We make cleaning equipment and sell it by catalogue to solar service firms and cleaning contractors. They ask for a portable, battery-powered, radio-controlled robot that drives over solar panels and brushes them clean, wet or dry.

1. Volume is 300 a year. It is a mid-priced machine: cost matters, but so does a long working life.
2. It cleans a strip 1,100 mm wide, out and back along a row without turning round. Brushing depth must be adjustable.
3. It travels at 15 m/min or more on wet glass, on slopes of 20° along its path and 15° across it, while its water hose pulls with up to 100 N from any direction.
4. If the stop button is pressed or the radio link is lost, the drive must stop and lock, also on the slope.
5. It must stop before driving off the array, whose panels are at least 30 mm thick, yet cross 20 mm gaps between panels. The operator must be able to back it away.
6. Its weight must be spread over the glass, with no hard part touching it.
7. Water comes through a hose of 19 mm bore at up to 10 bar. The hose connection must survive a 100 N push by hand.
8. It runs on 24 V and washes for 3 hours on a charge. The battery is changed on site without tools.
9. It must lie flat in a van within 1,350 x 1,350 mm, and weigh no more than 50 kg with its battery, for two people to lift.
10. It works outdoors in its own spray, and is stored between -20 and 60 °C.

We have a general metalworking and assembly shop. Regular suppliers cover castings, mouldings, extrusions, rubber, machining, sheet metal, coating, electronics and catalogue drive parts.

**Design reasoning**

**Pushing uphill without hurting the glass**

The slope and the hose size the drive. At the 50 kg limit, 20° asks for 50 × 9.81 × sin 20° = 168 N, and the hose adds 100 N, so the machine must push 268 N.

Four rubber wheels would be simplest. Each would carry 123 N, and on a contact patch of, say, 50 x 10 mm that is 245 kPa. Two belts 75 mm wide, with 504 mm on the glass and ribs covering half of that, bring the average down to 490 N / 37,800 mm² = 13 kPa. I choose tracks.

Each is a steel-corded T10 toothed belt with a ribbed rubber back. It runs on a 40-tooth drive pulley, a 28-tooth idler and three 12-tooth road rollers, none more than 130 mm from the next. A rib along the belt's middle runs in grooves in the wheels, so they need no flanges.

At 50 rpm the drive pulley moves 40 × 10 mm × 50 = 20 m/min. Half of 268 N at its 63.7 mm pitch radius is 8.5 N m a track. A 24 V, 120 W worm gearmotor gives 11 N m rated and 28 N m peak, and its worm is meant to lock when the power goes. A planetary gearmotor would waste less power but need a brake.

The shaft runs in a 6002 bearing at the tub and a 6001 in the outer track plate, so the belt's pull is held on both sides of the pulley. For turning on the spot at a friction of 0.6, each track needs about 0.6 × 490 × 504 / (4 × 455) = 81 N, or 5.2 N m, well within the same drive. If a softer back grips dry glass at, say, 1, that becomes 136 N, or 8.6 N m. The climb's 8.5 N m on top makes 13.7 and 17.1 N m, above the rated 11 but below the peak of 28, and the second nears the controller's 10 A cut-out. Turning on a dry slope is therefore to be tested, and a stronger gearmotor fitted if this one cuts out or overheats.

**Fitting 1,100 mm of brush into the van**

One brush ahead would save a whole head, but on the way back it would trail, and on the way out the belts would mark what it had just washed. I put one at each end, so that a brush always follows the tracks. The two heads are identical, half a turn apart.

A motor in line with its roller, joined to it by a coupling, is the obvious drive. One head is 1,187 mm wide. Taking off the 36 mm chain case and adding the motor with its gland (173 mm) and its 44 mm of shaft makes 1,368 mm, too wide for the van. So the 150 W planetary gearmotor lies beside the head's beam and drives the roller by a 06B chain, 12 teeth to 12, at 250 rpm. The motor slides 4 mm to take up chain wear, with the case still on.

At its rated 4.5 N m a brush can drag with 4.5 / 0.065 = 69 N. If both dragged downhill, each track would need 12.9 N m, above its rating. Each brush motor therefore has its own reversing driver, and the two drags can be set against each other.

The roller is an aluminium tube, 30 x 1.6 mm, with stainless stubs pressed into its ends. A load of 100 N spread along it sags it by about 1.9 mm, little against 45 mm of free bristle. The bought brush has a polypropylene core, which moves about 5.3 mm on the tube for a 40 K change. One end is pinned and the other has a slot with 8 mm each way.

Each head hangs from a yoke on two pivot screws, and two clamp bolts in curved slots set the depth over ±10°. From just touching, 10° down bends the bristles by 24 mm, and 10° up lifts them clear. At the lowest setting the chain case is still 11 mm above the glass.

**A dry box under a wet hose**

At 300 a year I don't want to pay for a body mould. The body is a tub of 2 mm 5052 sheet with welded corners, and a bent deck closes it on sealant. Screws through the body have O-rings, except those of the guards and yokes, where thread lock seals the clinch nuts. Each corner of the floor has a drain.

The track plates are 8 mm 6061, laser cut, with milled O-ring seats in the inner ones. Pulleys are turned from toothed bar. Beams, posts and crossmembers are one slotted profile sawn to length, so sensors and brackets can slide before they are tightened. Gearmotors, belts, chains, bearings, brushes, the rotary union and the electrics, except the controller board, are bought.

The hose must pull from any side, so it meets the robot at a rotary union on the deck, with a 505 mm rod that holds it away from the body. A 100 N hand near the rod's tip, 485 mm from the swivel, gives 48.5 N m. Over the 56 mm screw pitch that is 433 N on each of two screws, or over the diagonal 612 N on one, so a 3 mm doubler backs the deck. Under the manifold, over a 20 mm diagonal, one M5 screw sees 2.4 kN and stands about 5. The rod's thread root sees about 105 MPa (46.0 N m on 438 mm³). That is under half of 6061-T6's yield, but it is a notch and the first place I would look for a crack, so its fatigue is to be worked out, and a steel rod fitted if it fails.

The 5 mm plate under the swivel is bent up on both sides into an ear with a 13 mm eye, for a safety line. Hanging, the machine and its hose pull with 428 + 100 = 528 N, and with twice that, 1,056 N, if they come on the line at once. On a bow handle this would put 35 N m on two 15 mm feet in the 2 mm deck. An ear pulled sideways sees 1,056 N × 18.5 mm = 19.5 N m. On 42 mm of its width (175 mm³) that is 112 MPa, below 5052-H32's 160. Pulled straight up, 48 mm to the side of the plate's middle and 20 mm behind it, the line puts 264 + 453 + 189 = 906 N on the nearest M4 screw, which stands about 3.9 kN. Slack in the line adds to all of this.

**Knowing where the glass ends**

Four ultrasonic sensors look down from the head beams, 55 mm outside the belts and at least 118 mm beyond their contact with the glass. They stand 48 to 61 mm up, depending on the head's setting, and only 35 to 70 mm counts as glass. A 30 mm drop reads at least 78 mm. The wide cone bridges a 20 mm gap.

At 333 mm/s I allow 49 mm for the cone to leave the panel at the lowest setting, which tilts it 15° inward, 10 mm for three missed pulses and 50 mm to stop: 109 mm of the 118. An edge bars only movement toward it, so the operator can back away. The stop button or a lost radio link drops the main contactor.

Sideways the sensors lead the belts by only 55 mm. The cone takes up to 61 × tan 30° = 35 mm, which leaves 20 mm for missed pulses and stopping. Those take 60 mm at 333 mm/s, or 0.18 s. The hose can shift the turning centre to one end of the belts, and the other end, 504 mm away, then swings 504 / 227.5 = 2.2 times as fast as the tracks run. At full speed it would go on for 133 mm, which is 113 too far. The controller therefore lets the tracks differ by 90 mm/s at most, which is 45 mm/s each way on the spot. The belt's end then swings at 100 mm/s and needs 18 mm of the 20. A quarter turn takes 8 s.

**Wiring, building and battery changes**

The pack feeds a 40 A fuse, the contactor and a 20 A fuse for each driver. Each head has one plug for its motor and sensor leads. Clear 12 mm hoses arch over the hoods with slack for the lowest setting.

The tracks are built on to the tub first, then the electronics tray goes in, then the deck with its lid and panel fittings. The heads are built on the bench and bolted on, and the swivel comes last. A belt goes on sideways with the idler 16 mm back and the outer plate off.

To change the battery, the operator shuts the supply at its source, lets the nozzles take the pressure off, shuts the front valve, pulls the front hose from its self-sealing fitting, swings the rod and the safety line aside, undoes two lid knobs and two clamp knobs, unplugs the pack and lifts it by its straps. The hose across the lid is the price of feeding both heads from one swivel.

**Against the brief**

- Volume: the processes suit 300 a year. Price: not costed. Working life: not shown; the wear of belts, chains, brushes and motors is to be worked out.
- Strip and return: met, 1,100 mm at each end. Depth: met, ±10°.
- Speed: 20 m/min at rated torque against the 15 asked, but not shown on wet slopes until grip and belt losses are tested.
- Slope: not met until the belts are shown to grip wet glass. The climb takes 8.5 of the motors' rated 11 N m, before belt losses, which are to be tested. At 43.6 kg the tracks need a friction of about 0.61 uphill and 0.51 across, both with the full hose pull along the glass, 0.66 and 0.54 if it also pulls upward, and more if the bristles carry some of the weight. That is a lot on wet glass, and a slide could drop 43.6 kg off a roof. On a slope the robot therefore works on a safety line, clipped to the swivel plate's uphill ear and kept short by an anchor that follows the robot along the top of the array. A robot caught by it swings round until its rear end points uphill. Line, ear and deck are to be proved by a drop test. The belts must get a softer back, picked by pull tests on wet glass, which may wear faster.
- Stop and lock: the drive stops, but its lock isn't shown. The gearbox passes on 58 of 120 W, or 48 %, and from 50 % a worm can run back. It must be proved under load and shaking, or get a brake. Sliding on the belts is part of the same grip test.
- Gaps: met, as the cone spans at least 56 mm. Edges: not shown, as the stopping distance is assumed and is to be tested wet, downhill and in turns. Driving straight takes 109 mm of the 118, and turning, at the controller's limit, 18 mm of the 20. If stopping takes more, the sensors must move out.
- Load on the glass: 11 kPa average at the real weight. Peaks under the wheels are to be tested. No hard part touches flat glass.
- Water: the rod's barbs fit the 19 mm hose. The union, the swivel's push-in fittings, the valve and the spray tube are rated for 10 bar; the hoses, tees, plugs, nozzles and joints are to be pressure tested. The hand valve shuts only the front spray; the supply is shut at its source. The screws carry the 100 N push, but the rod's fatigue is open, and the union has no rating for side load, so that is to be tested.
- Running time: 960 Wh / 300 W = 3.2 h, to be tested, as the 300 W is my estimate and the sum empties a new pack. If an aged one falls short, the pack must grow. At the motors' full rated current, 29 A, it is 1.4 h.
- Battery change without tools: met.
- Size: met, within 1,350 mm each way: 1,188 mm long at the lowest head setting and 1,212 mm wide, with the rod folded over the body.
- Mass: met, 38 kg plus a 5.6 kg pack, against 50 kg.
- Spray and storage: the brush core has its room. Sealing and the pack's behaviour at both temperatures are to be tested. The brush motors stand uncovered in the spray and depend on their own IP67 sealing. Water left in the union, manifold and valve can freeze, so the line still needs a drain.

The model that follows doesn't have the belts' softer back or the water line's drain yet, and these hold up its release.

design.py (build123d, millimetres) builds the pieces and their assembly, and ends with product, the parts list, where each made piece names the folder of its shop programs. Its other words: bodies: what moves as one, the first standing still; joins: how the copies of a body hold; joints: a tree, each at 0 in the pose drawn; stops: copies that meet at the end of a range; couples: gears, screws, belts and cables; rolls: how it runs on the floor; cables: drawn only; order: each copy with the way it comes from, and how far; show: about six seconds of the product at work; along: threaded on before the wire is fixed; yearly: how many are made in a year; spec: the ratings, loads, sizes and flows of such a product; drives: what moves each axis. Part 1 of 4:

FILE: design.py
"""Tracked solar panel cleaning robot with two hooded roller brushes.

+x is the rear (the end with the water inlet), z is up from the glass. The two heads are alike, half a turn apart.
"""
import math
from functools import cache

from build123d import *


SIDES, TRACKS, HEAD_NAMES = (1, -1), ("right", "left"), ("rear", "front")
UP = (Align.CENTER, Align.CENTER, Align.MIN)
DOWN = (Align.CENTER, Align.CENTER, Align.MAX)

# Threads and fasteners
PITCH = {3: 0.5, 4: 0.7, 5: 0.8, 6: 1, 8: 1.25}
CLEAR = {3: 3.4, 4: 4.5, 5: 5.5, 6: 6.6, 8: 8.4}
TAP_DRILL = {3: 2.5, 4: 3.3, 5: 4.2, 6: 5}
CLINCH = {3: (4.2, 6.3, 1.5), 4: (5.4, 7.9, 2), 6: (8.7, 11, 4)}  # shank, body, height
STANDOFF = {3: 4.2, 5: 7.1}
SINK_D = 11.4  # countersink for M5, ISO 10642
RIVET_HOLE, RIVET_HEAD, RIVET_HEAD_T, RIVET_L, RIVET_THREAD = 11, 16, 1.5, 19, 8  # blind rivet nut M8
G_HALF, G_HALF_PITCH, G_HALF_DRILL = 20.955, 1.814, 19.15  # pipe thread G1/2, ISO 228
G_QUARTER, G_QUARTER_PITCH, G_QUARTER_DRILL = 13.16, 1.337, 11.8  # pipe thread G1/4, ISO 228
BEARING = {6000: (10, 26, 8, 15.1), 6001: (12, 28, 8, 17.1), 6002: (15, 32, 9, 20.4), 6902: (15, 28, 7, 19.2)}  # bore, outside, width, inner ring
CIRCLIP = {12: (11.5, 3.3, 1.8), 15: (14.3, 3.6, 2.2)}  # DIN 471: groove, lug, width
CIRCLIP_T, CIRCLIP_SLOT = 1, 1.1
BORE_CLIP_D, BORE_CLIP_T, BORE_CLIP_SLOT = 33.7, 1.2, 1.3  # DIN 472 for a bore of 32
KEYWAY = {4: (2.5, 1.8), 5: (3, 2.3)}  # DIN 6885: depth in the shaft and in the hub
LEAD_IN = 0.5
K6 = 0.008  # a shaft's oversize under a turning inner ring

# Static seals; O-rings are given as bore and cord, and every joint that holds one still seats metal on metal
SEALING_HEAD = {4: (9.4, 3.1, 2.5, 5), 5: (11.8, 3.7, 3, 6), 6: (13.6, 4.6, 4, 7)}  # sealing screw: head, height, key, bore of its O-ring
HEAD_CORD, HEAD_GROOVE_W, HEAD_GROOVE_DEPTH = 1, 1.35, 0.75  # squeezed by a quarter
DRIVE_RING, DRIVE_RING_PATH = (68, 2), (70, 48, 8)  # round a track drive's spigot and its four screws: length, height, corner
GROOVE_W, GROOVE_DEPTH = 2.7, 1.5  # squeezed by a quarter
CROSS_RING, SWIVEL_RING, RING_SEAT_DEPTH = (6, 1.5), (7, 1.5), 1.2  # snug in counterbores round the screws, and squeezed by a fifth
CROSS_SEAT, SWIVEL_SEAT = (bore + 2 * cord for bore, cord in (CROSS_RING, SWIVEL_RING))
MOTOR_RING = (25, 2.5)  # between a brush motor's pilot and the end plate, squeezed by a fifth

# Slotted profile 20 x 40, slot 6
PROFILE_T, PROFILE_W = 20, 40
PROFILE_CORES = (-10, 10)
SLOT_LIP = 1.6
SLOT_HALF = [(3.1, 0), (3.1, SLOT_LIP), (5.5, SLOT_LIP), (5.5, 3.9), (3.3, 6.1)]  # across, depth
PROFILE_VOID = [(8, 2.6), (8, -2.6), (6, -2.6), (2.4, -6.2), (-2.4, -6.2), (-6, -2.6), (-8, -2.6), (-8, 2.6), (-6, 2.6), (-2.4, 6.2), (2.4, 6.2), (6, 2.6)]
PROFILE_TAP = 19

# Body
SKIN_T, TUB_T, LID_T, TRAY_T, SHELF_T = 2, 2, 1.5, 1.5, 3
BODY_L, DECK_Z, DECK_R = 650, 170, 16
TUB_W = 326
TUB_Z, TUB_END_Z = 34, 105  # underside, and top of the end walls
SKIRT_GAP, CORNER_GAP = 0.2, 0.5
BEAD_T, BEAD_W = 5, 4  # sealant in the seams
VENT_X, VENT_Z, VENT_HOLE = -20, 125, 12.2  # in the left wall, under the guard
DRAINS, DRAIN_HOLE = [(u * 300, v * 140) for u in SIDES for v in SIDES], 8  # one in each corner of the floor, so that one is low on any slope
SKIRT_L, SKIRT_Z, APRON_Z = 596, 146, 52
WALL_Y, WALL_X = TUB_W / 2, BODY_L / 2 - SKIN_T
DECK_Y = WALL_Y + SKIRT_GAP + SKIN_T
UNDER_DECK = DECK_Z - SKIN_T
GUARD_Y, GUARD_FLAT, GUARD_LIP, GUARD_LIP_ANGLE = 278, 610, 25, 45
GUARD_SCREWS, GUARD_SCREW_Z = (-270, -90, 90, 270), 154
HATCH_X, HATCH_L, HATCH_W, HATCH_R = -52, 405, 237, 15  # middle line of the rim
RIM_T, RIM_H, RIM_GAP = 3, 10, 0.4
GASKET_W, GASKET_T = 12, 6.35  # squeezed to 4 on the rim
LID_X0, LID_X1, LID_W, LID_Z, LID_H = -280, 165, 266, 185.5, 14.5
KNOB_X, KNOB_Y = -267, 101
KNOB_STUD, KNOB_TURNS, STANDOFF_TAP = 7.5, 8, 10
FERRULE_HOLE, FERRULE_D, FERRULE_H, FERRULE_LIP = 8, 10, 6.5, 1.3  # keeps the knob in the lid
HINGE_X, HINGE_Y, HINGE_Z, HINGE_L, HINGE_KNUCKLE, HINGE_R = 175, 90, 179, 68, 30, 7
HINGE_FOOT_SCREWS, HINGE_LID_SCREWS, HINGE_LID_Z = (-25, 25), (-8, 8), 176.5
HANDLE_Y, HANDLE_SPAN, HANDLE_H, HANDLE_D = 146, 120, 33, 8
BEACON_X, BEACON_Y, BEACON_D, BEACON_H, BEACON_BASE, BEACON_SCREWS = 250, 118, 60, 40, 9, (-18, 18)
BEACON_BEAD = [(BEACON_D / 2 - 3 + out, BEACON_BASE + up) for out, up in ((0, 0), (0, 2), (0.8, 2), (0, 4))]  # the lens is snapped over it

# End walls; y of the sockets and posts as at the rear, those at the front are half a turn away
PANEL_Z = 131
SOCKET_Y, SOCKET_D, SOCKET_FLANGE, SOCKET_PCD = -65, 24, 50, 39
PLUG_CUP, PLUG_END, PLUG_SEAL_Z, PLUG_SEAL_D, PLUG_SEAL_L = 44, 62, 48, 16, 12  # the gland's two-hole seal
LEADS = [(-3.5, 6), (4, 5)]  # the motor's and the sensors': from the plug's axis, diameter
POST_Y, POST_Z, POST_H, POST_SCREWS = 22, 105, 60, ((-10, 15), (10, 35))
SHELF_L, SHELF_W, SHELF_HOLES = 60, 56, ((52, -20), (52, 20))
STOP_Y, STOP_HOLE = -127, 22.3  # stop button for a 22 mm panel hole
GAUGE_Y, GAUGE_CUT = -74, (45, 22)
GAUGE_GASKET_T, GAUGE_GAP = 1, 0.8
SWITCH_Y, SWITCH_HOLE = 135, 19.2
GLAND_Y, GLAND_HOLE = 110, 12.2
AERIAL_Y, AERIAL_HOLE = 68, 6.5  # SMA bulkhead

# Track: toothed belt T10
BELT_PITCH, BELT_TEETH, BELT_W, BELT_Y = 10, 135, 75, 227.5
BELT_BACK, BELT_LAND, BELT_TREAD = 7, 1, 2  # outside and inside the pitch line; depth of the tread
BELT_TOOTH = [(2.65, 0), (1.74, 2.5)]  # half a tooth: along the belt, depth
GUIDE_W, GUIDE_H = 10, 5  # centre rib, inside the pitch line
TOOTH_GAP = [(3.3, 0), (1.95, 2.6)]  # half a pulley's gap: across, depth
DRIVE_TEETH, IDLER_TEETH, ROLLER_TEETH = 40, 28, 12
DRIVE_R, IDLER_R, ROLLER_R = (n * BELT_PITCH / math.tau for n in (DRIVE_TEETH, IDLER_TEETH, ROLLER_TEETH))
DRIVE_Z, IDLER_Z, ROLLER_Z = (r + BELT_BACK for r in (DRIVE_R, IDLER_R, ROLLER_R))
BELT_SLOPE = 2 * math.atan((DRIVE_R - IDLER_R) / 504.3)
WHEELBASE = (BELT_PITCH * BELT_TEETH - math.pi * (DRIVE_R + IDLER_R) - BELT_SLOPE * (DRIVE_R - IDLER_R)) / 2
DRIVE_X = 243
IDLER_X = DRIVE_X - WHEELBASE
ROLLERS_X = (-142, -12, 118)
SPACERS_X, SPACER_Z, SPACER_D = (-190, -20, 150), 68, 12
PLATE_T, PLATE_X0, PLATE_Z0, PLATE_Z1 = 8, -298, 17, 78
WINDOWS, WINDOW_Z, WINDOW_H = ((-68, 76), (21, 56), (117, 52), (178, 36)), 52, 26  # in the inner plate: x, length
OUTER_NOSE, INNER_NOSE = 32, 44  # radius round the drive shaft
INNER_Y, OUTER_Y = WALL_Y + PLATE_T, 272  # the faces of the two plates that look at each other
SPAN = OUTER_Y - INNER_Y
PILOT_HOLE, PILOT_D, PILOT_L, PILOT_TAP = 8, 7.9, 7.5, 14
AXLE_D, AXLE_SHOULDER, END_PLAY = 9.98, 14, 0.3
IDLER_DISH_D, IDLER_DISH = 75, 20
DRIVE_DISH_D, DRIVE_WEB = 112, 20
WEB_HOLES, DRIVE_HOLES, IDLER_HOLES = 6, (37, 32), (25, 18)  # lightening holes: radius to their centres, diameter
WHEEL_BORE = 22  # between the bearings
WHEEL_SEAT = BEARING[6000][1] - 0.015  # N7, as the outer rings turn
TENSION_SLOT, TAKE_UP, SLACK_OFF = 10.2, 5, 16  # the belt's rib passes over the wheels' teeth once the idler is 12.6 back
IDLER_AXLE_OUT, AXLE_FLAT, AXLE_FLAT_L = 15, 4, 10
BLOCK_X, BLOCK_L, BLOCK_T, BLOCK_H, BLOCK_SCREWS = -226, 12, 14, 30, (-10, 10)
DRAW_X = -290  # the inner block, whose screw is keyed from the open front of the track
JACK_L, JACK_OUT = 50, 8  # length of jack and draw screws, and their axis from the plate: room for a socket
KEEPER_R = 19  # the screw whose head keeps a bearing in its plate

# Track drive
GEARBOX_W, GEARBOX_L, GEARBOX_LOW, GEARBOX_HIGH, WORM_CENTRES = 66, 72, 29, 58, 30
TRACK_MOTOR_D, TRACK_MOTOR_L, ENCODER_D, ENCODER_L = 63, 120, 45, 20
GEARBOX_Y = WALL_Y - TUB_T - GEARBOX_W / 2
SPIGOT_D, SPIGOT_L = 40, 5
FLANGE_BOLTS = [(32.5 * math.cos(math.radians(a)), 32.5 * math.sin(math.radians(a))) for a in (30, 150, 210, 330)]
FLANGE_D, FLANGE_T, FLANGE_HUB_D, FLANGE_HUB_L = 85, 8, 44, 17
SEAL = (17, 30, 7)
FLANGE_BEARING_Y, SEAL_Y = 170, 180.5
QUILL_D, QUILL_COLLAR = 25, (34, 20)
QUILL_BORE, SHAFT_Y0, SHAFT_Y1 = 14, 118, 283
QUILL_KEY_Y, QUILL_KEY_L, PULLEY_KEY_L = 140, 25, 18

# Inside the tub
CROSS_X, CROSS_Z, CROSS_L = (-130, 70), 55, TUB_W - 2 * TUB_T
CROSS_SCREWS = [(x + u, CROSS_Z) for x in CROSS_X for u in PROFILE_CORES]
TRAY_Z = CROSS_Z + PROFILE_T / 2
TRAY_TOP = TRAY_Z + TRAY_T
TRAY_L, TRAY_W, TRAY_H = 490, 174, 20
TRAY_SCREWS = [(x + PROFILE_CORES[0], y) for x in CROSS_X for y in (-25, 25)]  # all four lie under the hatch
BATTERY_X, BATTERY, PAD_T = -104, (230, 168, 95), 6
STRAP_Y, STRAP_W, STRAP_SPAN, STRAP_RISE = 45, 25, 150, 13
PADS = [(BATTERY_X + u, y) for u in (-100, 100) for y in (-40, 40)]
PILLAR_H, PILLAR_AF, PILLAR_TAP, PILLAR_SPAN = 100, 8, 14, 240  # the clamp seats on them and presses the pack 1 mm into its pads
PILLARS_X = [BATTERY_X + s * PILLAR_SPAN / 2 for s in SIDES]
BATTERY_Z, CLAMP_Z = TRAY_TOP + PILLAR_H - BATTERY[2], TRAY_TOP + PILLAR_H
CLAMP_W, CLAMP_T, CLAMP_END = 24, 3, 8
DRIVERS = [(x, s * 62) for s in SIDES for x in (76, 162)]  # brush, then track, on each side
DRIVER, DRIVER_SCREWS = (76, 36, 24), (-34, 34)
BOARD_X, BOARD, BOARD_R, BOARD_LIFT = 138, (130, 80, 1.6), 3, 10
BOARD_HOLES = [(u * 60, v * 35) for u in (-1, 1) for v in (-1, 1)]
BOARD_PORTS = {"supply": (-58, -21), "stop": (-58, -7), "coil": (-58, 7), "gauge": (-58, 21), "receiver": (58, -10), "beacon": (58, 10),
               **{f"{end} sensors": (-42, -s * 34) for end, s in zip(HEAD_NAMES, SIDES)},
               **{f"{side} {port}": (22 * (k - 1), s * 34) for side, s in zip(TRACKS, SIDES) for k, port in enumerate(("brush driver", "encoder", "track driver"))}}
RECEIVER_X, RECEIVER = 226, (28, 48, 15)
CONTACTOR, FUSE_HOLDER, EAR_T = (60, 36, 48), (60, 26, 26), 5
POWER_Y, POWER_SCREWS = 122, (-24, 24)  # contactor on one side, fuse on the other
FUSES_X, FUSES = 38, (76, 28, 32)  # one blade fuse for each driver, under the hatch

# Head; u outward from the beam's middle, w up, y along the beam with the chain case at -y
PIVOT_X, PIVOT_Z, PIVOT_U, CLAMP_R = 349, 77.5, -55, 23
HEAD_TILT, HEAD_SHIFT = 5, 30  # the bristles just touch the glass; at work the heads are lower and they bend
HEAD_SWING = 10
BRACKET_T, BRACKET_R, YOKE_Y, YOKE_H = 5, 7.5, 140, 40
YOKE_SCREWS = (-115, -60, 60, 115)
LUG_NOSE, LUG_FOOT, LUG_SCREW = 11, 38, 27
PIVOT_HOLE, HEAD_BOLT_L = 8.1, 25
LUG_Y = YOKE_Y - RIVET_HEAD_T  # as clamped; a lug slides in the beam's slots, and is set 0.5 short for the head to enter the yoke
BEAM_L = 1130
SENSOR_Y, SENSOR, SENSOR_SCREWS = 320, (56, 20, 15), (-22, 22)
SENSOR_WINDOW = (35, 70)  # the distances that count as glass; a rail under a 30 mm module is 78 or more away, the roof 108
HOOD_T, HOOD_R = 1.5, 2
HOOD_CREASE, HOOD_LIP, HOOD_LIP_ANGLE = (150, 73), 28, 12  # the outer strip is turned up, and carries the spray line
HOOD_LIP_PLACE = Location((HOOD_CREASE[0], 0, HOOD_CREASE[1]), (0, -HOOD_LIP_ANGLE, 0))
HOOD_EDGE = (HOOD_LIP_PLACE * Pos(HOOD_LIP, 0, 0)).position
HOOD_LINE = [(-10, 20), (13, 20), (30, 46), (49, 63), (72, HOOD_CREASE[1]), HOOD_CREASE, (HOOD_EDGE.X, HOOD_EDGE.Z)]  # underside
HOOD_TOP = HOOD_CREASE[1] + HOOD_T
HOOD_SCREWS = [k * 274 for k in range(-2, 3)]
BRUSH_U, BRUSH_L, BRUSH_D = 87, 1100, 130
BRUSH_RINGS, BRUSH_TUFTS, TUFT_GAP, CORE_D = 40, 20, 7, 40
TUBE_D, TUBE_WALL, PIN_D = 30, 1.6, 5
PIN_Y = BRUSH_L / 2 - BRUSH_L / BRUSH_RINGS
CORE_FLOAT, CORE_SLOT_W = 8, 5.2  # each way at the idle end's pin; from -20 to 60 C the core moves 5.3 each way on the tube
PLUG_SEAT, PLUG_PRESS, PLUG_L, COLLAR_L, NECK_D = 27, 0.05, 40, 3, 19  # the tube is reamed H7 and the plug pressed in
PLUG_D, PLUG_BORE, PLUG_DEPTH = PLUG_SEAT + PLUG_PRESS, 22, 32
DRIVE_PLATE_T, MOTOR_PAD, IDLE_PLATE_H = 10, 62, 46
CHAIN_PITCH, CHAIN_LINKS, SPROCKET_TEETH = 9.525, 40, 12  # chain 06B-1
CHAIN_CENTRES = (CHAIN_LINKS - SPROCKET_TEETH) / 2 * CHAIN_PITCH
SPROCKET_R = CHAIN_PITCH / 2 / math.sin(math.pi / SPROCKET_TEETH)
SPROCKET_BORE, SPROCKET_HUB, SPROCKET_L, SPROCKET_T = 12, 25, 25, 5.3
SPROCKET_AT, SEAT_END = 15.5, 36  # teeth inward: the chain runs 14.7 from the roller's bearing
SPROCKET_KEY_L, SPROCKET_SCREW_AT = 16, 12
MOTOR_U = BRUSH_U - CHAIN_CENTRES
MOTOR_D, MOTOR_L, MOTOR_BOSS_D, MOTOR_BOSS_L, MOTOR_LEAD_W, MOTOR_GLAND_L = 60, 164, 22, 3, 19, 9
MOTOR_PILOT_D, MOTOR_PILOT_L, MOTOR_PCD, MOTOR_TAP = 30, 6, 45, 10
MOTOR_PLATE_L, MOTOR_PLATE_T, MOTOR_SLOT_U, MOTOR_SLOT_W = 70, 8, 26.5, 25
CHAIN_TAKE_UP, SHAFT_SLOT = 4, 15  # the motor slides out with its plate, for 2 % of wear
BEARING_LIP = 24
CASE_CENTRES, CASE_W, CASE_H, CASE_WALL = 132, 60, 35, 3  # 4.5 of room beside the chain, whose working slack is 2.7
CASE_U = (BRUSH_U + MOTOR_U - CHAIN_TAKE_UP) / 2
CASE_POST_D, CASE_POSTS = 10, (-36, 36)
CASE_GASKET_T, CASE_GAP, CASE_SINK, CASE_SINK_D, CASE_CHAMFER = 1, 0.8, 2, 8.5, 1

# Water
SWIVEL_X, SWIVEL_PLATE, SWIVEL_SCREWS = 270, 74, 56
SWIVEL_HOLES = [(u * SWIVEL_SCREWS / 2, v * SWIVEL_SCREWS / 2) for u in SIDES for v in SIDES]
EAR_Y, EAR_H = SWIVEL_PLATE / 2 + 1 + BRACKET_R + BRACKET_T, 35  # the bends start clear of the screws' heads and O-rings
EYE = (20, 21, 13)  # for the safety line: x, height, diameter; far enough back for the line to pass the beacon, and drilled after bending, as the bend is 2 mm away
DOUBLER_X, DOUBLER = 246, (120, 180, 3)
MANIFOLD_Z = DECK_Z + BRACKET_T
MANIFOLD_D, MANIFOLD_AF, MANIFOLD_H, PORT_Z, PORT_FACE_H = 32, 23, 50, 24, 24
MANIFOLD_STEPS = [(40, 5), (MANIFOLD_D, MANIFOLD_H)]  # foot and column: diameter, top
MANIFOLD_SQUARE, MANIFOLD_TAP, MANIFOLD_BORE = 14, 12.5, 10  # four screws take the rod's leverage whichever way it points
MANIFOLD_SCREWS = [(u * MANIFOLD_SQUARE / 2, v * MANIFOLD_SQUARE / 2) for u in SIDES for v in SIDES]
BONDED_SEAL, BONDED_LIP = (21.54, 24.07, 28.58, 2.49), 0.37  # G1/2: inside of the lip and of the ring, outside, thickness
UNION_Z, UNION_D, UNION_H, UNION_STUD = MANIFOLD_Z + MANIFOLD_H + BONDED_SEAL[3], 45, 49.5, 14
UNION_AF, UNION_FLAT_H = 41, 32
ELBOW_R, ELBOW_H, ELBOW_MOUTH, ELBOW_AF = 14, 12, 25, 27
ROD_Z, ROD_ANGLE, ROD_START, ROD_L, ROD_D, ROD_WALL = 297, 208, 12, 505, 21.3, 3.7  # pipe 1/2 in, schedule 80
ROD_THREAD_L, ROD_RUN_OUT = 14, 3
BARBS, BARB_PITCH, BARB_CONE, BARB_LAND = 2, 7.5, 5, 0.5
HOSE_BORE, HOSE_D, HOSE_L, HOSE_ON, STRAP_AT = 19, 28, 62, 32, 395
CLAMP_AT, CLAMP_BAND, CLAMPED_D, CLAMP_SEAT = 20, 9, 26.5, 27  # from the rod's tip; the band lies behind the barbs
VALVE_AT, VALVE_ANGLE, VALVE_H, VALVE_SCREWS = (-353, -39), -19, 22, (-6, 6)
VALVE_TAP, VALVE_LUG, BEACON_TAP = 10, 3, 10
SPRAY_AT, SPRAY_H, SPRAY_D, SPRAY_BORE = 13, 9.5, 12, 8  # from the hood's crease, and above its lip; tube 12 x 8
SPRAY_PLACE = HOOD_LIP_PLACE * Pos(SPRAY_AT, 0, HOOD_T + SPRAY_H)
SPRAY_U, SPRAY_W = SPRAY_PLACE.position.X, SPRAY_PLACE.position.Z
NOZZLE_PITCH, NOZZLE_STEM, FITTING_L, FITTING_STOP, FEED_LEAN = 208, 10, 52, 8, 30
NOZZLE_TIP, NOZZLE_NUT_AF, NOZZLE_NUT_H = 21, 14, 3  # the stem is threaded M10 x 1 for a nut under the hood
NOZZLES_Y = [(k - 2.5) * NOZZLE_PITCH for k in range(6)]
CLIPS_Y, CLIP_REACH, CLIP_T = [k * NOZZLE_PITCH for k in (-2, -1, 1, 2)], 20, 2
CLIP_DROP = SPRAY_W - HOOD_TOP

# The open lid leans on the union's elbow
LID_REST = Vector(SWIVEL_X - ELBOW_R - HINGE_X, ROD_Z + ELBOW_H - HINGE_Z)
LID_OPEN = round(math.degrees(math.atan2(LID_REST.X, LID_REST.Y) + math.acos((LID_Z - HINGE_Z) / LID_REST.length)), 1)


# ---------------------------------------------------------------- shared features

def outline(points, *holes):
    """A sketch from the corners of its outline and of its holes."""
    face = Face(Wire.make_polygon(points), [Wire.make_polygon(hole) for hole in holes])
    return Sketch([face if face.normal_at().Z > 0 else -face])


def half_section(points):
    """A turned section (radius, z), to be revolved about z."""
    return Plane.XZ * outline(points)


def stepped(start, steps, lead=LEAD_IN):
    """Radius and z along steps of (diameter, end), with a lead-in on each outer corner."""
    points = []
    for k, (d, end) in enumerate(steps):
        before = steps[k - 1][0] if k else 0
        after = steps[k + 1][0] if k + 1 < len(steps) else 0
        c0, c1 = (min(lead, (d - other) / 6) for other in (before, after))
        points += [(d / 2 - c0, start), (d / 2, start + c0)] if c0 > 0 else [(d / 2, start)]
        points += [(d / 2, end - c1), (d / 2 - c1, end)] if c1 > 0 else [(d / 2, end)]
        start = end
    return points


def shaft_section(start, steps):
    return half_section([(0, start), *stepped(start, steps), (0, steps[-1][1])])


def bent_strip(points, t, r):
    """The section of a sheet that lies to the left of points, bent with inside radius r."""
    turns = [(b[0] - a[0]) * (c[1] - b[1]) - (b[1] - a[1]) * (c[0] - b[0]) for a, b, c in zip(points, points[1:], points[2:])]
    corners = [Vector(*p) for p in points]
    lefts = [(b - a).normalized().rotate(Axis.Z, 90) for a, b in zip(corners, corners[1:])]
    other = [p + (m + n) * (t / (1 + m.dot(n))) for p, m, n in zip(corners, lefts[:1] + lefts, lefts + lefts[-1:])]
    with BuildSketch() as sketch:
        add(outline(corners + other[::-1]))
        for turn, corner, across in zip(turns, corners[1:], other[1:]):
            fillet(sketch.vertices().sort_by_distance(corner)[0], r + t * (turn > 0))
            fillet(sketch.vertices().sort_by_distance(across)[0], r + t * (turn < 0))
    return sketch.sketch


def drilled_depth(d, depth):
    return depth + 3 * PITCH[d]


@cache
def tapped_hole(d, depth):
    """A blind metric thread from z = 0 downward, with its drilled run-out and point."""
    core, deep = TAP_DRILL[d] / 2, drilled_depth(d, depth)
    return revolve(half_section([(0, 0), (d / 2, 0), (d / 2, -depth), (core, -depth), (core, -deep), (0, -deep - 0.6 * core)]), Axis.Z, mode=Mode.PRIVATE)


def tap_ends(z0, z1, depth, d=5, places=((0, 0),)):
    for x, y in places:
        with Locations(Location((x, y, z1)), Location((x, y, z0), (180, 0, 0))):
            add(tapped_hole(d, depth), mode=Mode.SUBTRACT)


def cut_circlip_groove(d, z):
    with Locations((0, 0, z)):
        Cylinder(d, CIRCLIP_SLOT, align=UP, mode=Mode.SUBTRACT)
        Cylinder(CIRCLIP[d][0] / 2, CIRCLIP_SLOT, align=UP)


def key_place(d, b, length, z):
    """The floor of a keyway on the +x side of a shaft along z."""
    return Location(Plane((d / 2 - KEYWAY[b][0], 0, z), x_dir=(0, 0, 1), z_dir=(1, 0, 0)))


def key_seat(d, b, length, z):
    return key_place(d, b, length, z) * outline_slot(length, b)


def outline_slot(length, width):
    with BuildSketch() as sketch:
        SlotOverall(length, width)
    return sketch.sketch


def circles(holes):
    """A sketch of holes (x, y, diameter)."""
    with BuildSketch() as sketch:
        for x, y, d in holes:
            with Locations((x, y)):
                Circle(d / 2)
    return sketch.sketch


def slotted_section():
    """Profile 20 x 40 with six slots, 20 along x."""
    with BuildSketch() as sketch:
        RectangleRounded(PROFILE_T, PROFILE_W, 1)
        slot = outline([(-depth, side * across) for side in (1, -1) for across, depth in SLOT_HALF[::side]])
        faces = [((s * PROFILE_T / 2, v), 90 - s * 90) for s in SIDES for v in PROFILE_CORES] + [((0, s * PROFILE_W / 2), s * 90) for s in SIDES]
        with Locations(*[Location(at, angle) for at, angle in faces]):
            add(slot, mode=Mode.SUBTRACT)
        add(outline(PROFILE_VOID), mode=Mode.SUBTRACT)
        add(circles([(0, v, TAP_DRILL[5]) for v in PROFILE_CORES]), mode=Mode.SUBTRACT)
    return sketch.sketch


def slotted_bar(length, ends=(0, 1)):
    with BuildPart() as bar:
        extrude(slotted_section(), amount=length)
        for end in ends:
            with Locations(*[(0, v, end * length) for v in PROFILE_CORES]):
                Cylinder(2.5, 2 * PROFILE_TAP, mode=Mode.SUBTRACT)  # M5 in the cores
    return bar.part


# ---------------------------------------------------------------- body

def make_tub():
    """Floor, side walls and low end walls. The four corner seams are TIG welded and leak-tested before coating."""
    flat_x, flat_y, fold_z = WALL_X - 2 * TUB_T, WALL_Y - 2 * TUB_T, TUB_Z + 2 * TUB_T
    with BuildPart() as tub:
        extrude(Plane.YZ * bent_strip([(-WALL_Y, fold_z + 1), (-WALL_Y, TUB_Z), (WALL_Y, TUB_Z), (WALL_Y, fold_z + 1)], TUB_T, TUB_T), amount=flat_x, both=True)
        extrude(Plane.XZ * bent_strip([(-WALL_X, TUB_END_Z), (-WALL_X, TUB_Z), (WALL_X, TUB_Z), (WALL_X, TUB_END_Z)], TUB_T, TUB_T), amount=flat_y, both=True)
        with BuildSketch(Plane.XZ.offset(WALL_Y - TUB_T), Plane.XZ.offset(-WALL_Y)) as wall:
            with Locations((0, fold_z)):
                Rectangle(2 * WALL_X, UNDER_DECK - fold_z, align=(Align.CENTER, Align.MIN))
            fillet(wall.vertices().group_by(Axis.Y)[-1], DECK_R + 0.5)
            with Locations((0, UNDER_DECK)):
                Rectangle(SKIRT_L + 4, 2 * SKIN_T + 1, mode=Mode.SUBTRACT)  # clears the bend of the deck's skirt
        extrude(amount=TUB_T)
        with BuildSketch(Plane.YZ.offset(WALL_X - TUB_T), Plane.YZ.offset(-WALL_X)), Locations((0, fold_z)):
            Rectangle(2 * (WALL_Y - TUB_T - CORNER_GAP), TUB_END_Z - fold_z, align=(Align.CENTER, Align.MIN))
        extrude(amount=TUB_T)
        side_holes = [(x, GUARD_SCREW_Z, CLINCH[4][0]) for x in GUARD_SCREWS] + [(x, SPACER_Z, CLEAR[5]) for x in SPACERS_X]
        extrude(Plane.XZ * circles(side_holes + chassis_holes(SPIGOT_D + 1)), amount=WALL_Y, both=True, mode=Mode.SUBTRACT)
        extrude(Plane.YZ * circles([(y, PIVOT_Z, CLINCH[6][0]) for y in YOKE_SCREWS]), amount=WALL_X, both=True, mode=Mode.SUBTRACT)
        extrude(Plane.XZ * circles([(VENT_X, VENT_Z, VENT_HOLE)]), amount=WALL_Y, mode=Mode.SUBTRACT)
        extrude(Plane.XY.offset(TUB_Z) * circles([(*at, DRAIN_HOLE) for at in DRAINS]), amount=TUB_T, mode=Mode.SUBTRACT)
    return tub.part


def make_sealant_bead():
    """Gunned all round the tub's rim just before the deck goes on, and down the corners, where it fills the bend reliefs."""
    inside_x, inside_y, floor = WALL_X - TUB_T, WALL_Y - TUB_T, TUB_Z + TUB_T
    under_deck = [(WALL_X, TUB_END_Z), (WALL_X, UNDER_DECK), (-WALL_X, UNDER_DECK), (-WALL_X, TUB_END_Z)]
    with BuildPart() as bead:
        for y in (inside_y, BEAD_W - inside_y):
            extrude(Plane.XZ.offset(-y) * bent_strip(under_deck, BEAD_T, DECK_R - BEAD_T), amount=BEAD_W, dir=(0, -1, 0))
        with Locations((0, 0, TUB_END_Z)), GridLocations(2 * WALL_X - BEAD_T, 0, 2, 1):
            Box(BEAD_T, 2 * inside_y, BEAD_W, align=UP)
        with Locations((0, 0, floor)), GridLocations(2 * inside_x - BEAD_T, 2 * inside_y - BEAD_W, 2, 2):
            Box(BEAD_T, BEAD_W, TUB_END_Z + BEAD_W - floor, align=UP)
        add(make_tub(), mode=Mode.SUBTRACT)
    return bead.part


def chassis_holes(spigot):
    """Holes (x, z, diameter) that the tub's side wall shares with the inner track plate."""
    return ([(DRIVE_X, DRIVE_Z, spigot)] + [(DRIVE_X + u, DRIVE_Z + w, CLEAR[6]) for u, w in FLANGE_BOLTS]
            + [(*at, CLEAR[5]) for at in CROSS_SCREWS])


def make_deck():
    """The top with an apron at each end and a skirt over each side wall."""
    half = BODY_L / 2
    with BuildPart() as deck:
        extrude(Plane.XZ * bent_strip([(half, APRON_Z), (half, DECK_Z), (-half, DECK_Z), (-half, APRON_Z)], SKIN_T, DECK_R), amount=DECK_Y - 2 * SKIN_T, both=True)
        extrude(Plane.YZ * bent_strip([(DECK_Y, SKIRT_Z), (DECK_Y, DECK_Z), (-DECK_Y, DECK_Z), (-DECK_Y, SKIRT_Z)], SKIN_T, SKIN_T), amount=SKIRT_L / 2, both=True)
        with BuildSketch(Plane.XY.offset(UNDER_DECK)):
            with Locations((HATCH_X, 0)):
                RectangleRounded(HATCH_L - 3 * RIM_T, HATCH_W - 3 * RIM_T, HATCH_R - 1.5 * RIM_T)
            for s in SIDES:
                add(circles([(KNOB_X, s * KNOB_Y, STANDOFF[5])] + [(u * HANDLE_SPAN / 2, s * HANDLE_Y, CLEAR[5]) for u in SIDES]
                            + [(HINGE_X, s * HINGE_Y + v, CLEAR[4]) for v in HINGE_FOOT_SCREWS]))
            add(circles([(BEACON_X, BEACON_Y + v, CLEAR[4]) for v in BEACON_SCREWS] + [(SWIVEL_X + u, v, CLEAR[5]) for u, v in SWIVEL_HOLES]))
        extrude(amount=SKIN_T, mode=Mode.SUBTRACT)
        extrude(Plane.XZ * circles([(x, GUARD_SCREW_Z, CLEAR[5]) for x in GUARD_SCREWS]), amount=DECK_Y, both=True, mode=Mode.SUBTRACT)
        for end in SIDES:
            with BuildSketch(Plane.YZ.offset(end * WALL_X)):
                add(circles([(y, PIVOT_Z, CLEAR[6] + 1) for y in YOKE_SCREWS] + [(end * SOCKET_Y, PANEL_Z, SOCKET_D + 0.3)]
                            + [(end * (POST_Y + v), POST_Z + h, CLEAR[5]) for v, h in POST_SCREWS]))
                if end > 0:
                    add(circles([(GLAND_Y, PANEL_Z, GLAND_HOLE), (AERIAL_Y, PANEL_Z, AERIAL_HOLE)]))
                else:
                    add(circles([(STOP_Y, PANEL_Z, STOP_HOLE), (SWITCH_Y, PANEL_Z, SWITCH_HOLE)]))
                    with Locations((GAUGE_Y, PANEL_Z)):
                        RectangleRounded(*GAUGE_CUT, 0.5)
            extrude(amount=end * SKIN_T, mode=Mode.SUBTRACT)
    return deck.part


def make_deck_doubler():  # spreads the hose rod's leverage over the deck
    with BuildPart() as doubler:
        with BuildSketch():
            RectangleRounded(*DOUBLER[:2], 8)
            add(circles([(SWIVEL_X - DOUBLER_X + u, v, CLINCH[4][0]) for u, v in SWIVEL_HOLES]), mode=Mode.SUBTRACT)
        extrude(amount=DOUBLER[2])
    return doubler.part


def make_hatch_rim():  # keeps water on the deck out of the hatch
    with BuildPart() as rim:
        with BuildSketch():
            RectangleRounded(HATCH_L + RIM_T, HATCH_W + RIM_T, HATCH_R + RIM_T / 2)
            RectangleRounded(HATCH_L - RIM_T, HATCH_W - RIM_T, HATCH_R - RIM_T / 2, mode=Mode.SUBTRACT)
            with Locations((0, -HATCH_W / 2)):
                Rectangle(RIM_GAP, 2 * RIM_T, mode=Mode.SUBTRACT)  # butt joint
        extrude(amount=RIM_H)
    return rim.part


def make_lid():
    low, half = LID_Z - LID_H, LID_W / 2
    with BuildPart() as lid:
        extrude(Plane.XZ * bent_strip([(LID_X1, low), (LID_X1, LID_Z), (LID_X0, LID_Z), (LID_X0, low)], LID_T, LID_T), amount=half - 2 * LID_T, both=True)
        extrude(Plane.YZ.offset(LID_X0 + 2 * LID_T) * bent_strip([(half, low), (half, LID_Z), (-half, LID_Z), (-half, low)], LID_T, LID_T),
                amount=LID_X1 - LID_X0 - 4 * LID_T, dir=(1, 0, 0))
        with Locations(*[(KNOB_X, s * KNOB_Y, LID_Z) for s in SIDES]):
            Hole(FERRULE_HOLE / 2, LID_T)
        with Locations(*[Location((LID_X1, s * HINGE_Y + v, HINGE_LID_Z), (0, 90, 0)) for s in SIDES for v in HINGE_LID_SCREWS]):
            Hole(CLEAR[4] / 2, LID_T)
    return lid.part


def make_lid_gasket():
    with BuildPart() as gasket:
        with BuildSketch():
            RectangleRounded(HATCH_L + GASKET_W, HATCH_W + GASKET_W, HATCH_R + GASKET_W / 2)
            RectangleRounded(HATCH_L - GASKET_W, HATCH_W - GASKET_W, HATCH_R - GASKET_W / 2, mode=Mode.SUBTRACT)
        extrude(amount=GASKET_T)
    return gasket.part


def make_track_guard():
    lip = Vector(GUARD_LIP, 0).rotate(Axis.Z, -GUARD_LIP_ANGLE)
    tip_x, tip_z, inner = GUARD_FLAT / 2 + lip.X, DECK_Z + lip.Y, DECK_Y + 2 * SKIN_T
    with BuildPart() as guard:
        extrude(Plane.XZ.offset(-inner) * bent_strip([(tip_x, tip_z), (GUARD_FLAT / 2, DECK_Z), (-GUARD_FLAT / 2, DECK_Z), (-tip_x, tip_z)], SKIN_T, SKIN_T),
                amount=GUARD_Y - inner, dir=(0, 1, 0))
        extrude(Plane.YZ * bent_strip([(inner + 1, DECK_Z), (DECK_Y, DECK_Z), (DECK_Y, SKIRT_Z)], SKIN_T, SKIN_T), amount=SKIRT_L / 2, both=True)
        extrude(Plane.XZ * circles([(x, GUARD_SCREW_Z, CLEAR[4]) for x in GUARD_SCREWS]), amount=inner, both=True, mode=Mode.SUBTRACT)
    return guard.part


def make_crossmember():
    return slotted_bar(CROSS_L)


def make_tray():  # carries battery, drivers and controller, and tilts out through the hatch
    half = TRAY_W / 2
    with BuildPart() as tray:
        extrude(Plane.YZ * bent_strip([(-half, TRAY_H), (-half, 0), (half, 0), (half, TRAY_H)], TRAY_T, TRAY_T), amount=TRAY_L / 2, both=True)
        holes = ([(x, y, CLEAR[5]) for x, y in TRAY_SCREWS] + [(x, 0, CLEAR[5]) for x in PILLARS_X]
                 + [(x + u, y, CLINCH[3][0]) for x, y in DRIVERS for u in DRIVER_SCREWS] + [(FUSES_X, v, CLINCH[3][0]) for v in DRIVER_SCREWS]
                 + [(BOARD_X + u, v, STANDOFF[3]) for u, v in BOARD_HOLES])
        extrude(circles(holes), amount=TRAY_T, both=True, mode=Mode.SUBTRACT)
    return tray.part


def make_battery_clamp():
    with BuildPart() as clamp:
        with BuildSketch():
            RectangleRounded(PILLAR_SPAN + 2 * CLAMP_END, CLAMP_W, 5)
            add(circles([(x - BATTERY_X, 0, CLEAR[6]) for x in PILLARS_X]), mode=Mode.SUBTRACT)
        extrude(amount=CLAMP_T)
    return clamp.part


def make_controller_board():
    with BuildPart() as board:
        with BuildSketch():
            RectangleRounded(*BOARD[:2], BOARD_R)
            add(circles([(u, v, 3.2) for u, v in BOARD_HOLES]), mode=Mode.SUBTRACT)
        extrude(amount=BOARD[2])
    return board.part


def make_shelf_post():
    return slotted_bar(POST_H, ends=(1,))


def valve_holes():
    """The valve's two screws on the shelf, from the shelf's origin."""
    middle = Vector(-VALVE_AT[0] - BODY_L / 2, -VALVE_AT[1] - POST_Y)
    return [tuple(middle + Vector(0, v).rotate(Axis.Z, VALVE_ANGLE))[:2] for v in VALVE_SCREWS]


def make_shelf():
    """The front one carries the water valve; the rear one is free."""
    with BuildPart() as shelf:
        with BuildSketch():
            RectangleRounded(SHELF_L, SHELF_W, 4, align=(Align.MIN, Align.CENTER))
            add(circles([(PROFILE_T / 2, v, CLEAR[5]) for v in PROFILE_CORES] + [(u, v, CLEAR[4]) for u, v in (*SHELF_HOLES, *valve_holes())]), mode=Mode.SUBTRACT)
        extrude(amount=SHELF_T)
    return shelf.part


# ---------------------------------------------------------------- tracks

def track_plate_outline(nose):
    """A bar with a round nose about the drive shaft; the sketch's y is the height above the glass."""
    with BuildSketch() as sketch:
        with Locations((PLATE_X0, PLATE_Z0)):
            Rectangle(DRIVE_X - PLATE_X0, PLATE_Z1 - PLATE_Z0, align=Align.MIN)
        with Locations((DRIVE_X, PLATE_Z0)):
            Rectangle(nose, DRIVE_Z - PLATE_Z0, align=Align.MIN)
        with Locations((DRIVE_X, DRIVE_Z)):
            Circle(nose)
        fillet(sketch.vertices().group_by(Axis.Y)[0].sort_by(Axis.X)[-1], nose)
        fillet([v for v in sketch.vertices() if v.X < PLATE_X0 + 1 or abs(v.Y - PLATE_Z1) < 0.01], 10)
        with Locations((IDLER_X + (SLACK_OFF - TAKE_UP) / 2, IDLER_Z)):
            SlotCenterToCenter(SLACK_OFF + TAKE_UP, TENSION_SLOT, mode=Mode.SUBTRACT)
    return sketch.sketch


PILOTS = [(x, SPACER_Z) for x in SPACERS_X] + [(x, ROLLER_Z) for x in ROLLERS_X]
BLOCK_TAPS, DRAW_TAPS = ([(x, IDLER_Z + w, 4) for w in BLOCK_SCREWS] for x in (BLOCK_X, DRAW_X))


def track_plate(nose, holes, windows=()):
    with BuildPart() as plate:
        with BuildSketch():
            add(track_plate_outline(nose))
            add(circles([(*at, PILOT_HOLE) for at in PILOTS] + holes), mode=Mode.SUBTRACT)
            for x, length in windows:
                with Locations((x, WINDOW_Z)):
                    RectangleRounded(length, WINDOW_H, 8, mode=Mode.SUBTRACT)
        extrude(amount=PLATE_T)
    return plate.part


def inner_plate_blank():
    return track_plate(INNER_NOSE, chassis_holes(SPIGOT_D) + DRAW_TAPS, WINDOWS)


def make_inner_track_plate():
    """Both faces are alike: the O-rings of one seal against the tub's wall, those of the other under the flange and the screws' heads."""
    length, high, corner = DRIVE_RING_PATH
    with BuildPart() as plate:
        add(inner_plate_blank())
        with BuildSketch(Plane.XY, Plane.XY.offset(PLATE_T)), Locations((DRIVE_X, DRIVE_Z)):
            RectangleRounded(length + GROOVE_W, high + GROOVE_W, corner + GROOVE_W / 2)
            RectangleRounded(length - GROOVE_W, high - GROOVE_W, corner - GROOVE_W / 2, mode=Mode.SUBTRACT)
        extrude(amount=GROOVE_DEPTH, both=True, mode=Mode.SUBTRACT)
        with Locations(*[(*at, z) for at in CROSS_SCREWS for z in (0, PLATE_T)]):
            Cylinder(CROSS_SEAT / 2, 2 * RING_SEAT_DEPTH, mode=Mode.SUBTRACT)
    return plate.part


def make_outer_track_plate():
    return track_plate(OUTER_NOSE, [(DRIVE_X, DRIVE_Z, BEARING[6001][1]), (DRIVE_X - KEEPER_R, DRIVE_Z, 5), *BLOCK_TAPS])


# Axles and spacers start at the inner plate's face
SPACER_STEPS = [(PILOT_D, 0), (SPACER_D, SPAN), (PILOT_D, SPAN + PILOT_L)]
ROLLER_SEAT = BELT_Y - BELT_W / 2 - INNER_Y
ROLLER_AXLE_STEPS = [(PILOT_D, 0), (AXLE_SHOULDER, ROLLER_SEAT), (AXLE_D, SPAN), (PILOT_D, SPAN + PILOT_L)]
IDLER_AXLE_STEPS = [(AXLE_D, 0), (AXLE_SHOULDER, ROLLER_SEAT + IDLER_DISH), (AXLE_D, SPAN + PLATE_T + IDLER_AXLE_OUT)]
AXLE_FLAT_AT = SPAN + PLATE_T + JACK_OUT
ROLLER_SLEEVE_L = SPAN - ROLLER_SEAT - BELT_W - END_PLAY
IDLER_SLEEVE_L = ROLLER_SLEEVE_L + IDLER_DISH
SLEEVE_BORE = 10.2


def tapped_axle(steps):
    with BuildPart() as axle:
        revolve(shaft_section(-PILOT_L, steps), Axis.Z)
        tap_ends(-PILOT_L, SPAN + PILOT_L, PILOT_TAP)
    return axle.part


def make_track_spacer():
    return tapped_axle(SPACER_STEPS)


def make_roller_axle():
    return tapped_axle(ROLLER_AXLE_STEPS)


def make_idler_axle():
    """From cold-drawn bar, 400 MPa at yield: a stalled track bends it to 190."""
    with BuildPart() as axle:
        revolve(shaft_section(-PILOT_L, IDLER_AXLE_STEPS), Axis.Z)
        with Locations((AXLE_FLAT, 0, AXLE_FLAT_AT)):
            Box(AXLE_SHOULDER, AXLE_SHOULDER, AXLE_FLAT_L, align=(Align.MIN, Align.CENTER, Align.CENTER), mode=Mode.SUBTRACT)  # the jack screw bears here
        with Locations((0, 0, JACK_OUT)):
            Cylinder(3, 2 * AXLE_SHOULDER, rotation=(0, 90, 0), mode=Mode.SUBTRACT)  # M6 for the draw screw, which also keeps the axle from turning
    return axle.part


def sleeve_outside(length):
    return stepped(0, [(AXLE_SHOULDER, length)], 0.3)


def sleeve(length):
    with BuildPart() as part:
        revolve(half_section([(SLEEVE_BORE / 2, 0), *sleeve_outside(length), (SLEEVE_BORE / 2, length)]), Axis.Z)
    return part.part


def make_roller_sleeve():
    return sleeve(ROLLER_SLEEVE_L)


def make_idler_sleeve():
    return sleeve(IDLER_SLEEVE_L)


def pulley_points(teeth):
    """The section of T10 pulley bar, with a gap on +x."""
    tip = teeth * BELT_PITCH / math.tau - BELT_LAND
    (mouth, _), (floor, depth) = TOOTH_GAP
    gap = [(math.sqrt(tip**2 - mouth**2), -mouth), (tip - depth, -floor), (tip - depth, floor), (math.sqrt(tip**2 - mouth**2), mouth)]
    return [tuple(Vector(*p).rotate(Axis.Z, 360 * k / teeth))[:2] for k in range(teeth) for p in gap]


def guide_groove_d(teeth):
    return teeth * BELT_PITCH / math.pi - 2 * GUIDE_H - 1


def wheel_bore(steps):
    """Radius and z of one half of a wheel's bore, from its face inward along steps of (diameter, depth), with lead-ins."""
    points, z = [], BELT_W / 2
    for d, depth in steps:
        points += [(d / 2 + LEAD_IN, z), (d / 2, z - LEAD_IN), (d / 2, BELT_W / 2 - depth)]
        z = BELT_W / 2 - depth
    return points


ROLLER_BORE = [(WHEEL_SEAT, BEARING[6000][2]), (WHEEL_BORE, BELT_W / 2)]
IDLER_BORE = [(IDLER_DISH_D, IDLER_DISH), (WHEEL_SEAT, IDLER_DISH + BEARING[6000][2]), (WHEEL_BORE, BELT_W / 2)]
DRIVE_BORE = [(DRIVE_DISH_D, (BELT_W - DRIVE_WEB) / 2), (15, BELT_W / 2)]


def web_holes(radius, d):
    return [(*tuple(Vector(0, radius).rotate(Axis.Z, 360 * k / WEB_HOLES))[:2], d) for k in range(WEB_HOLES)]


def toothed_wheel(teeth, bore, holes=()):
    half = wheel_bore(bore)[:-1]
    with BuildPart() as wheel:
        extrude(outline(pulley_points(teeth)), amount=BELT_W / 2, both=True)
        Cylinder(teeth * BELT_PITCH, GUIDE_W + 1, mode=Mode.SUBTRACT)  # groove for the belt's guide rib
        Cylinder(guide_groove_d(teeth) / 2, GUIDE_W + 1)
        revolve(half_section([(0, BELT_W / 2), *half, *[(r, -z) for r, z in half[::-1]], (0, -BELT_W / 2)]), Axis.Z, mode=Mode.SUBTRACT)
        if holes:
            extrude(circles(holes), amount=BELT_W / 2, both=True, mode=Mode.SUBTRACT)
    return wheel.part


def make_road_roller():
    return toothed_wheel(ROLLER_TEETH, ROLLER_BORE)


def make_idler():
    return toothed_wheel(IDLER_TEETH, IDLER_BORE, web_holes(*IDLER_HOLES))


def make_drive_pulley():
    with BuildPart() as pulley:
        add(toothed_wheel(DRIVE_TEETH, DRIVE_BORE, web_holes(*DRIVE_HOLES)))
        Box(15 / 2 + KEYWAY[5][1], 5, DRIVE_WEB, align=(Align.MIN, Align.CENTER, Align.CENTER), mode=Mode.SUBTRACT)
    return pulley.part


def screw_block(bore):
    with BuildPart() as block:
        with BuildSketch():
            Rectangle(BLOCK_L, BLOCK_H)
            add(circles([(0, w, CLEAR[4]) for w in BLOCK_SCREWS]), mode=Mode.SUBTRACT)
        extrude(amount=BLOCK_T)
        with Locations((0, 0, JACK_OUT)):
            Cylinder(bore / 2, BLOCK_L, rotation=(0, 90, 0), mode=Mode.SUBTRACT)
    return block.part


def make_tension_block():
    """Tapped M6 for the jack screw, which pushes the axle's outer end forward."""
    return screw_block(6)


def make_draw_block():
    """Seats the head of the draw screw, which pulls the axle's inner end forward."""
    return screw_block(CLEAR[6])


# The drive shaft and its flange: z is the distance from the robot's middle
SHAFT_STEPS = [(QUILL_BORE - 0.02, FLANGE_BEARING_Y - 3), (15 + K6, FLANGE_BEARING_Y + BEARING[6002][2]), (SEAL[0], INNER_Y + FLANGE_HUB_L + 4),
               (20, BELT_Y - DRIVE_WEB / 2), (14.98, OUTER_Y), (12 + K6, SHAFT_Y1)]
SHAFT_GROOVES = [(15, FLANGE_BEARING_Y - CIRCLIP_SLOT), (15, BELT_Y + DRIVE_WEB / 2), (12, OUTER_Y + PLATE_T)]
SHAFT_KEYS = [(QUILL_BORE, 5, QUILL_KEY_L, QUILL_KEY_Y), (15, 5, PULLEY_KEY_L, BELT_Y)]
FLANGE_Y0, FLANGE_Y1 = INNER_Y - SPIGOT_L, INNER_Y + FLANGE_HUB_L
FLANGE_STEPS = [(SPIGOT_D - 0.04, INNER_Y), (FLANGE_D, INNER_Y + FLANGE_T), (FLANGE_HUB_D, FLANGE_Y1)]
FLANGE_LIP_D, FLANGE_SHOULDER_Y = 27, FLANGE_BEARING_Y + BEARING[6002][2]
SEAL_SEAT = [(SEAL[1] / 2 + LEAD_IN, FLANGE_Y1), (SEAL[1] / 2, FLANGE_Y1 - LEAD_IN), (SEAL[1] / 2, SEAL_Y), (FLANGE_LIP_D / 2, SEAL_Y)]
BEARING_SEAT = [(FLANGE_LIP_D / 2, FLANGE_SHOULDER_Y), (BEARING[6002][1] / 2, FLANGE_SHOULDER_Y), (BEARING[6002][1] / 2, FLANGE_Y0 + LEAD_IN),
                (BEARING[6002][1] / 2 + LEAD_IN, FLANGE_Y0)]


def make_drive_shaft():
    with BuildPart() as shaft:
        revolve(shaft_section(SHAFT_Y0, SHAFT_STEPS), Axis.Z)
        for d, z in SHAFT_GROOVES:
            cut_circlip_groove(d, z)
        for key in SHAFT_KEYS:
            extrude(key_seat(*key), amount=5, mode=Mode.SUBTRACT)
    return shaft.part

def make_bearing_flange():  # holds a 6002 bearing and the lip seal
    with BuildPart() as flange:
        revolve(half_section(stepped(FLANGE_Y0, FLANGE_STEPS) + SEAL_SEAT + BEARING_SEAT), Axis.Z)
        with Locations((0, 0, FLANGE_BEARING_Y)):
            Cylinder(BORE_CLIP_D / 2, BORE_CLIP_SLOT, align=DOWN, mode=Mode.SUBTRACT)
        with Locations(*[(u, w, INNER_Y + FLANGE_T) for u, w in FLANGE_BOLTS]):
            Hole(CLEAR[6] / 2, FLANGE_T)
    return flange.part


# ---------------------------------------------------------------- heads

def clamp_arc(angle):
    """Where the clamp bolt stands from the pivot (x, z), with the head lowered by angle."""
    return Vector(CLAMP_R, 0).rotate(Axis.Z, -HEAD_TILT - angle)


def make_yoke():
    """Its origin lies on the pivots' axis. The curved slots set the bristles' depth and end the head's travel."""
    back, out = BODY_L / 2 - PIVOT_X, YOKE_Y + BRACKET_T
    sweep_angle = HEAD_SWING - math.degrees((CLEAR[8] - 8) / 2 / CLAMP_R)
    tip = CLAMP_R + 12
    with BuildPart() as yoke:
        extrude(bent_strip([(tip, out), (back, out), (back, -out), (tip, -out)], BRACKET_T, BRACKET_R), amount=YOKE_H / 2, both=True)
        with BuildSketch(Plane.XZ) as side:
            with BuildLine():
                Polyline((back, YOKE_H / 2), (0, YOKE_H / 2), (tip, 7), (tip, -YOKE_H / 2), (back, -YOKE_H / 2), close=True)
            make_face()
            fillet(side.vertices().group_by(Axis.X)[-1], 12)
            Circle(PIVOT_HOLE / 2, mode=Mode.SUBTRACT)
            SlotArc(Edge.make_three_point_arc(clamp_arc(-sweep_angle), clamp_arc(0), clamp_arc(sweep_angle)), CLEAR[8], mode=Mode.SUBTRACT)
        extrude(amount=out, both=True, mode=Mode.INTERSECT)
        extrude(Plane.YZ.offset(back) * circles([(y, 0, CLEAR[6]) for y in YOKE_SCREWS]), amount=BRACKET_T, both=True, mode=Mode.SUBTRACT)
    return yoke.part


def make_head_lug():
    """An angle on the beam's inner face; its outer face lies on y = 0. Rivet nuts in it take the pivot screw and the clamp bolt."""
    foot, tip, half = -PROFILE_T / 2, PIVOT_U - LUG_NOSE, PROFILE_W / 2
    with BuildPart() as lug:
        extrude(bent_strip([(foot, -LUG_FOOT), (foot, 0), (tip, 0)], BRACKET_T, BRACKET_R), amount=half, both=True)
        with BuildSketch(Plane.XZ) as side:
            with BuildLine():
                Polyline((foot, half), (PIVOT_U + CLAMP_R, half), (tip, 8), (tip, -8), (PIVOT_U + CLAMP_R, -half), (foot, -half), close=True)
            make_face()
            fillet(side.vertices().group_by(Axis.X)[0], 10)
            add(circles([(PIVOT_U + u, 0, RIVET_HOLE) for u in (0, CLAMP_R)]), mode=Mode.SUBTRACT)
        extrude(amount=LUG_FOOT, both=True, mode=Mode.INTERSECT)
        extrude(Plane.YZ.offset(foot) * circles([(-LUG_SCREW, w, CLEAR[5]) for w in PROFILE_CORES]), amount=BRACKET_T, both=True, mode=Mode.SUBTRACT)
    return lug.part


def make_head_beam():
    return slotted_bar(BEAM_L)


def make_hood():
    with BuildPart() as hood:
        extrude(Plane.XZ * bent_strip(HOOD_LINE, HOOD_T, HOOD_R), amount=BEAM_L / 2, both=True)
        holes = [(0, y, CLEAR[5]) for y in HOOD_SCREWS] + [(SPRAY_U - CLIP_REACH, y, CLINCH[4][0]) for y in CLIPS_Y]
        extrude(circles(holes), amount=HOOD_TOP, both=True, mode=Mode.SUBTRACT)
        extrude(HOOD_LIP_PLACE * circles([(SPRAY_AT, y, NOZZLE_STEM + 0.5) for y in NOZZLES_Y]), amount=2 * HOOD_T, both=True, mode=Mode.SUBTRACT)
    return hood.part


# End plates, stubs, chain and case: x is u, and z runs outward from the beam's end
BEAM_END_HOLES = [(0, w) for w in PROFILE_CORES]
MOTOR_SLOTS = [(u * MOTOR_SLOT_U, w * MOTOR_SLOT_W) for u in SIDES for w in SIDES]
MOTOR_TAPS = [(MOTOR_U + u - CHAIN_TAKE_UP / 2, w) for u, w in MOTOR_SLOTS]
MOTOR_FACE_HOLES = [(s * MOTOR_PCD / 2, 0) for s in SIDES] + [(0, s * MOTOR_PCD / 2) for s in SIDES]
KEEPER_TAPS = [(BRUSH_U + s * KEEPER_R, 0) for s in SIDES]
CASE_TAPS = [(CASE_U + u, 0) for u in CASE_POSTS]


def make_drive_end_plate():
    with BuildPart() as plate:
        with BuildSketch():
            with Locations((CASE_U, 0)):
                SlotCenterToCenter(CASE_CENTRES, CASE_W)
            with Locations((MOTOR_U - MOTOR_PLATE_L / 2, 0)):
                RectangleRounded(MOTOR_PLATE_L / 2 - MOTOR_U + PROFILE_T / 2, MOTOR_PAD, 2, align=(Align.MIN, Align.CENTER))
            with Locations((MOTOR_U - CHAIN_TAKE_UP / 2, 0)):
                SlotCenterToCenter(CHAIN_TAKE_UP, SHAFT_SLOT, mode=Mode.SUBTRACT)
            add(circles([(BRUSH_U, 0, BEARING_LIP)] + [(*at, 5) for at in MOTOR_TAPS + KEEPER_TAPS] + [(*at, 4) for at in CASE_TAPS]), mode=Mode.SUBTRACT)
        extrude(amount=DRIVE_PLATE_T)
        with Locations(*[(*at, DRIVE_PLATE_T) for at in BEAM_END_HOLES]):
            CounterSinkHole(CLEAR[5] / 2, SINK_D / 2, counter_sink_angle=90)  # the chain runs over these heads
        with Locations((BRUSH_U, 0)):
            Cylinder(BEARING[6902][1] / 2, BEARING[6902][2], align=UP, mode=Mode.SUBTRACT)  # the locating bearing
            Cone(BEARING[6902][1] / 2 + LEAD_IN, BEARING[6902][1] / 2, LEAD_IN, align=UP, mode=Mode.SUBTRACT)
    return plate.part


def motor_plate_blank():
    with BuildPart() as blank:
        with BuildSketch():
            RectangleRounded(MOTOR_PLATE_L, MOTOR_PAD, 4)
            Circle(MOTOR_PILOT_D / 2, mode=Mode.SUBTRACT)
        extrude(amount=MOTOR_PLATE_T)
    return blank.part


def make_motor_plate():
    """The gearmotor is screwed to its face at z = 0, and its bore holds the motor's O-ring. Its slots set the chain's slack; their screws are reached with the case on."""
    with BuildPart() as plate:
        add(motor_plate_blank())
        with BuildSketch(), Locations(*MOTOR_SLOTS):
            SlotCenterToCenter(CHAIN_TAKE_UP, CLEAR[5])
        extrude(amount=MOTOR_PLATE_T, mode=Mode.SUBTRACT)
        with Locations(*[(*at, MOTOR_PLATE_T) for at in MOTOR_FACE_HOLES]):
            CounterSinkHole(CLEAR[5] / 2, SINK_D / 2, counter_sink_angle=90)
    return plate.part
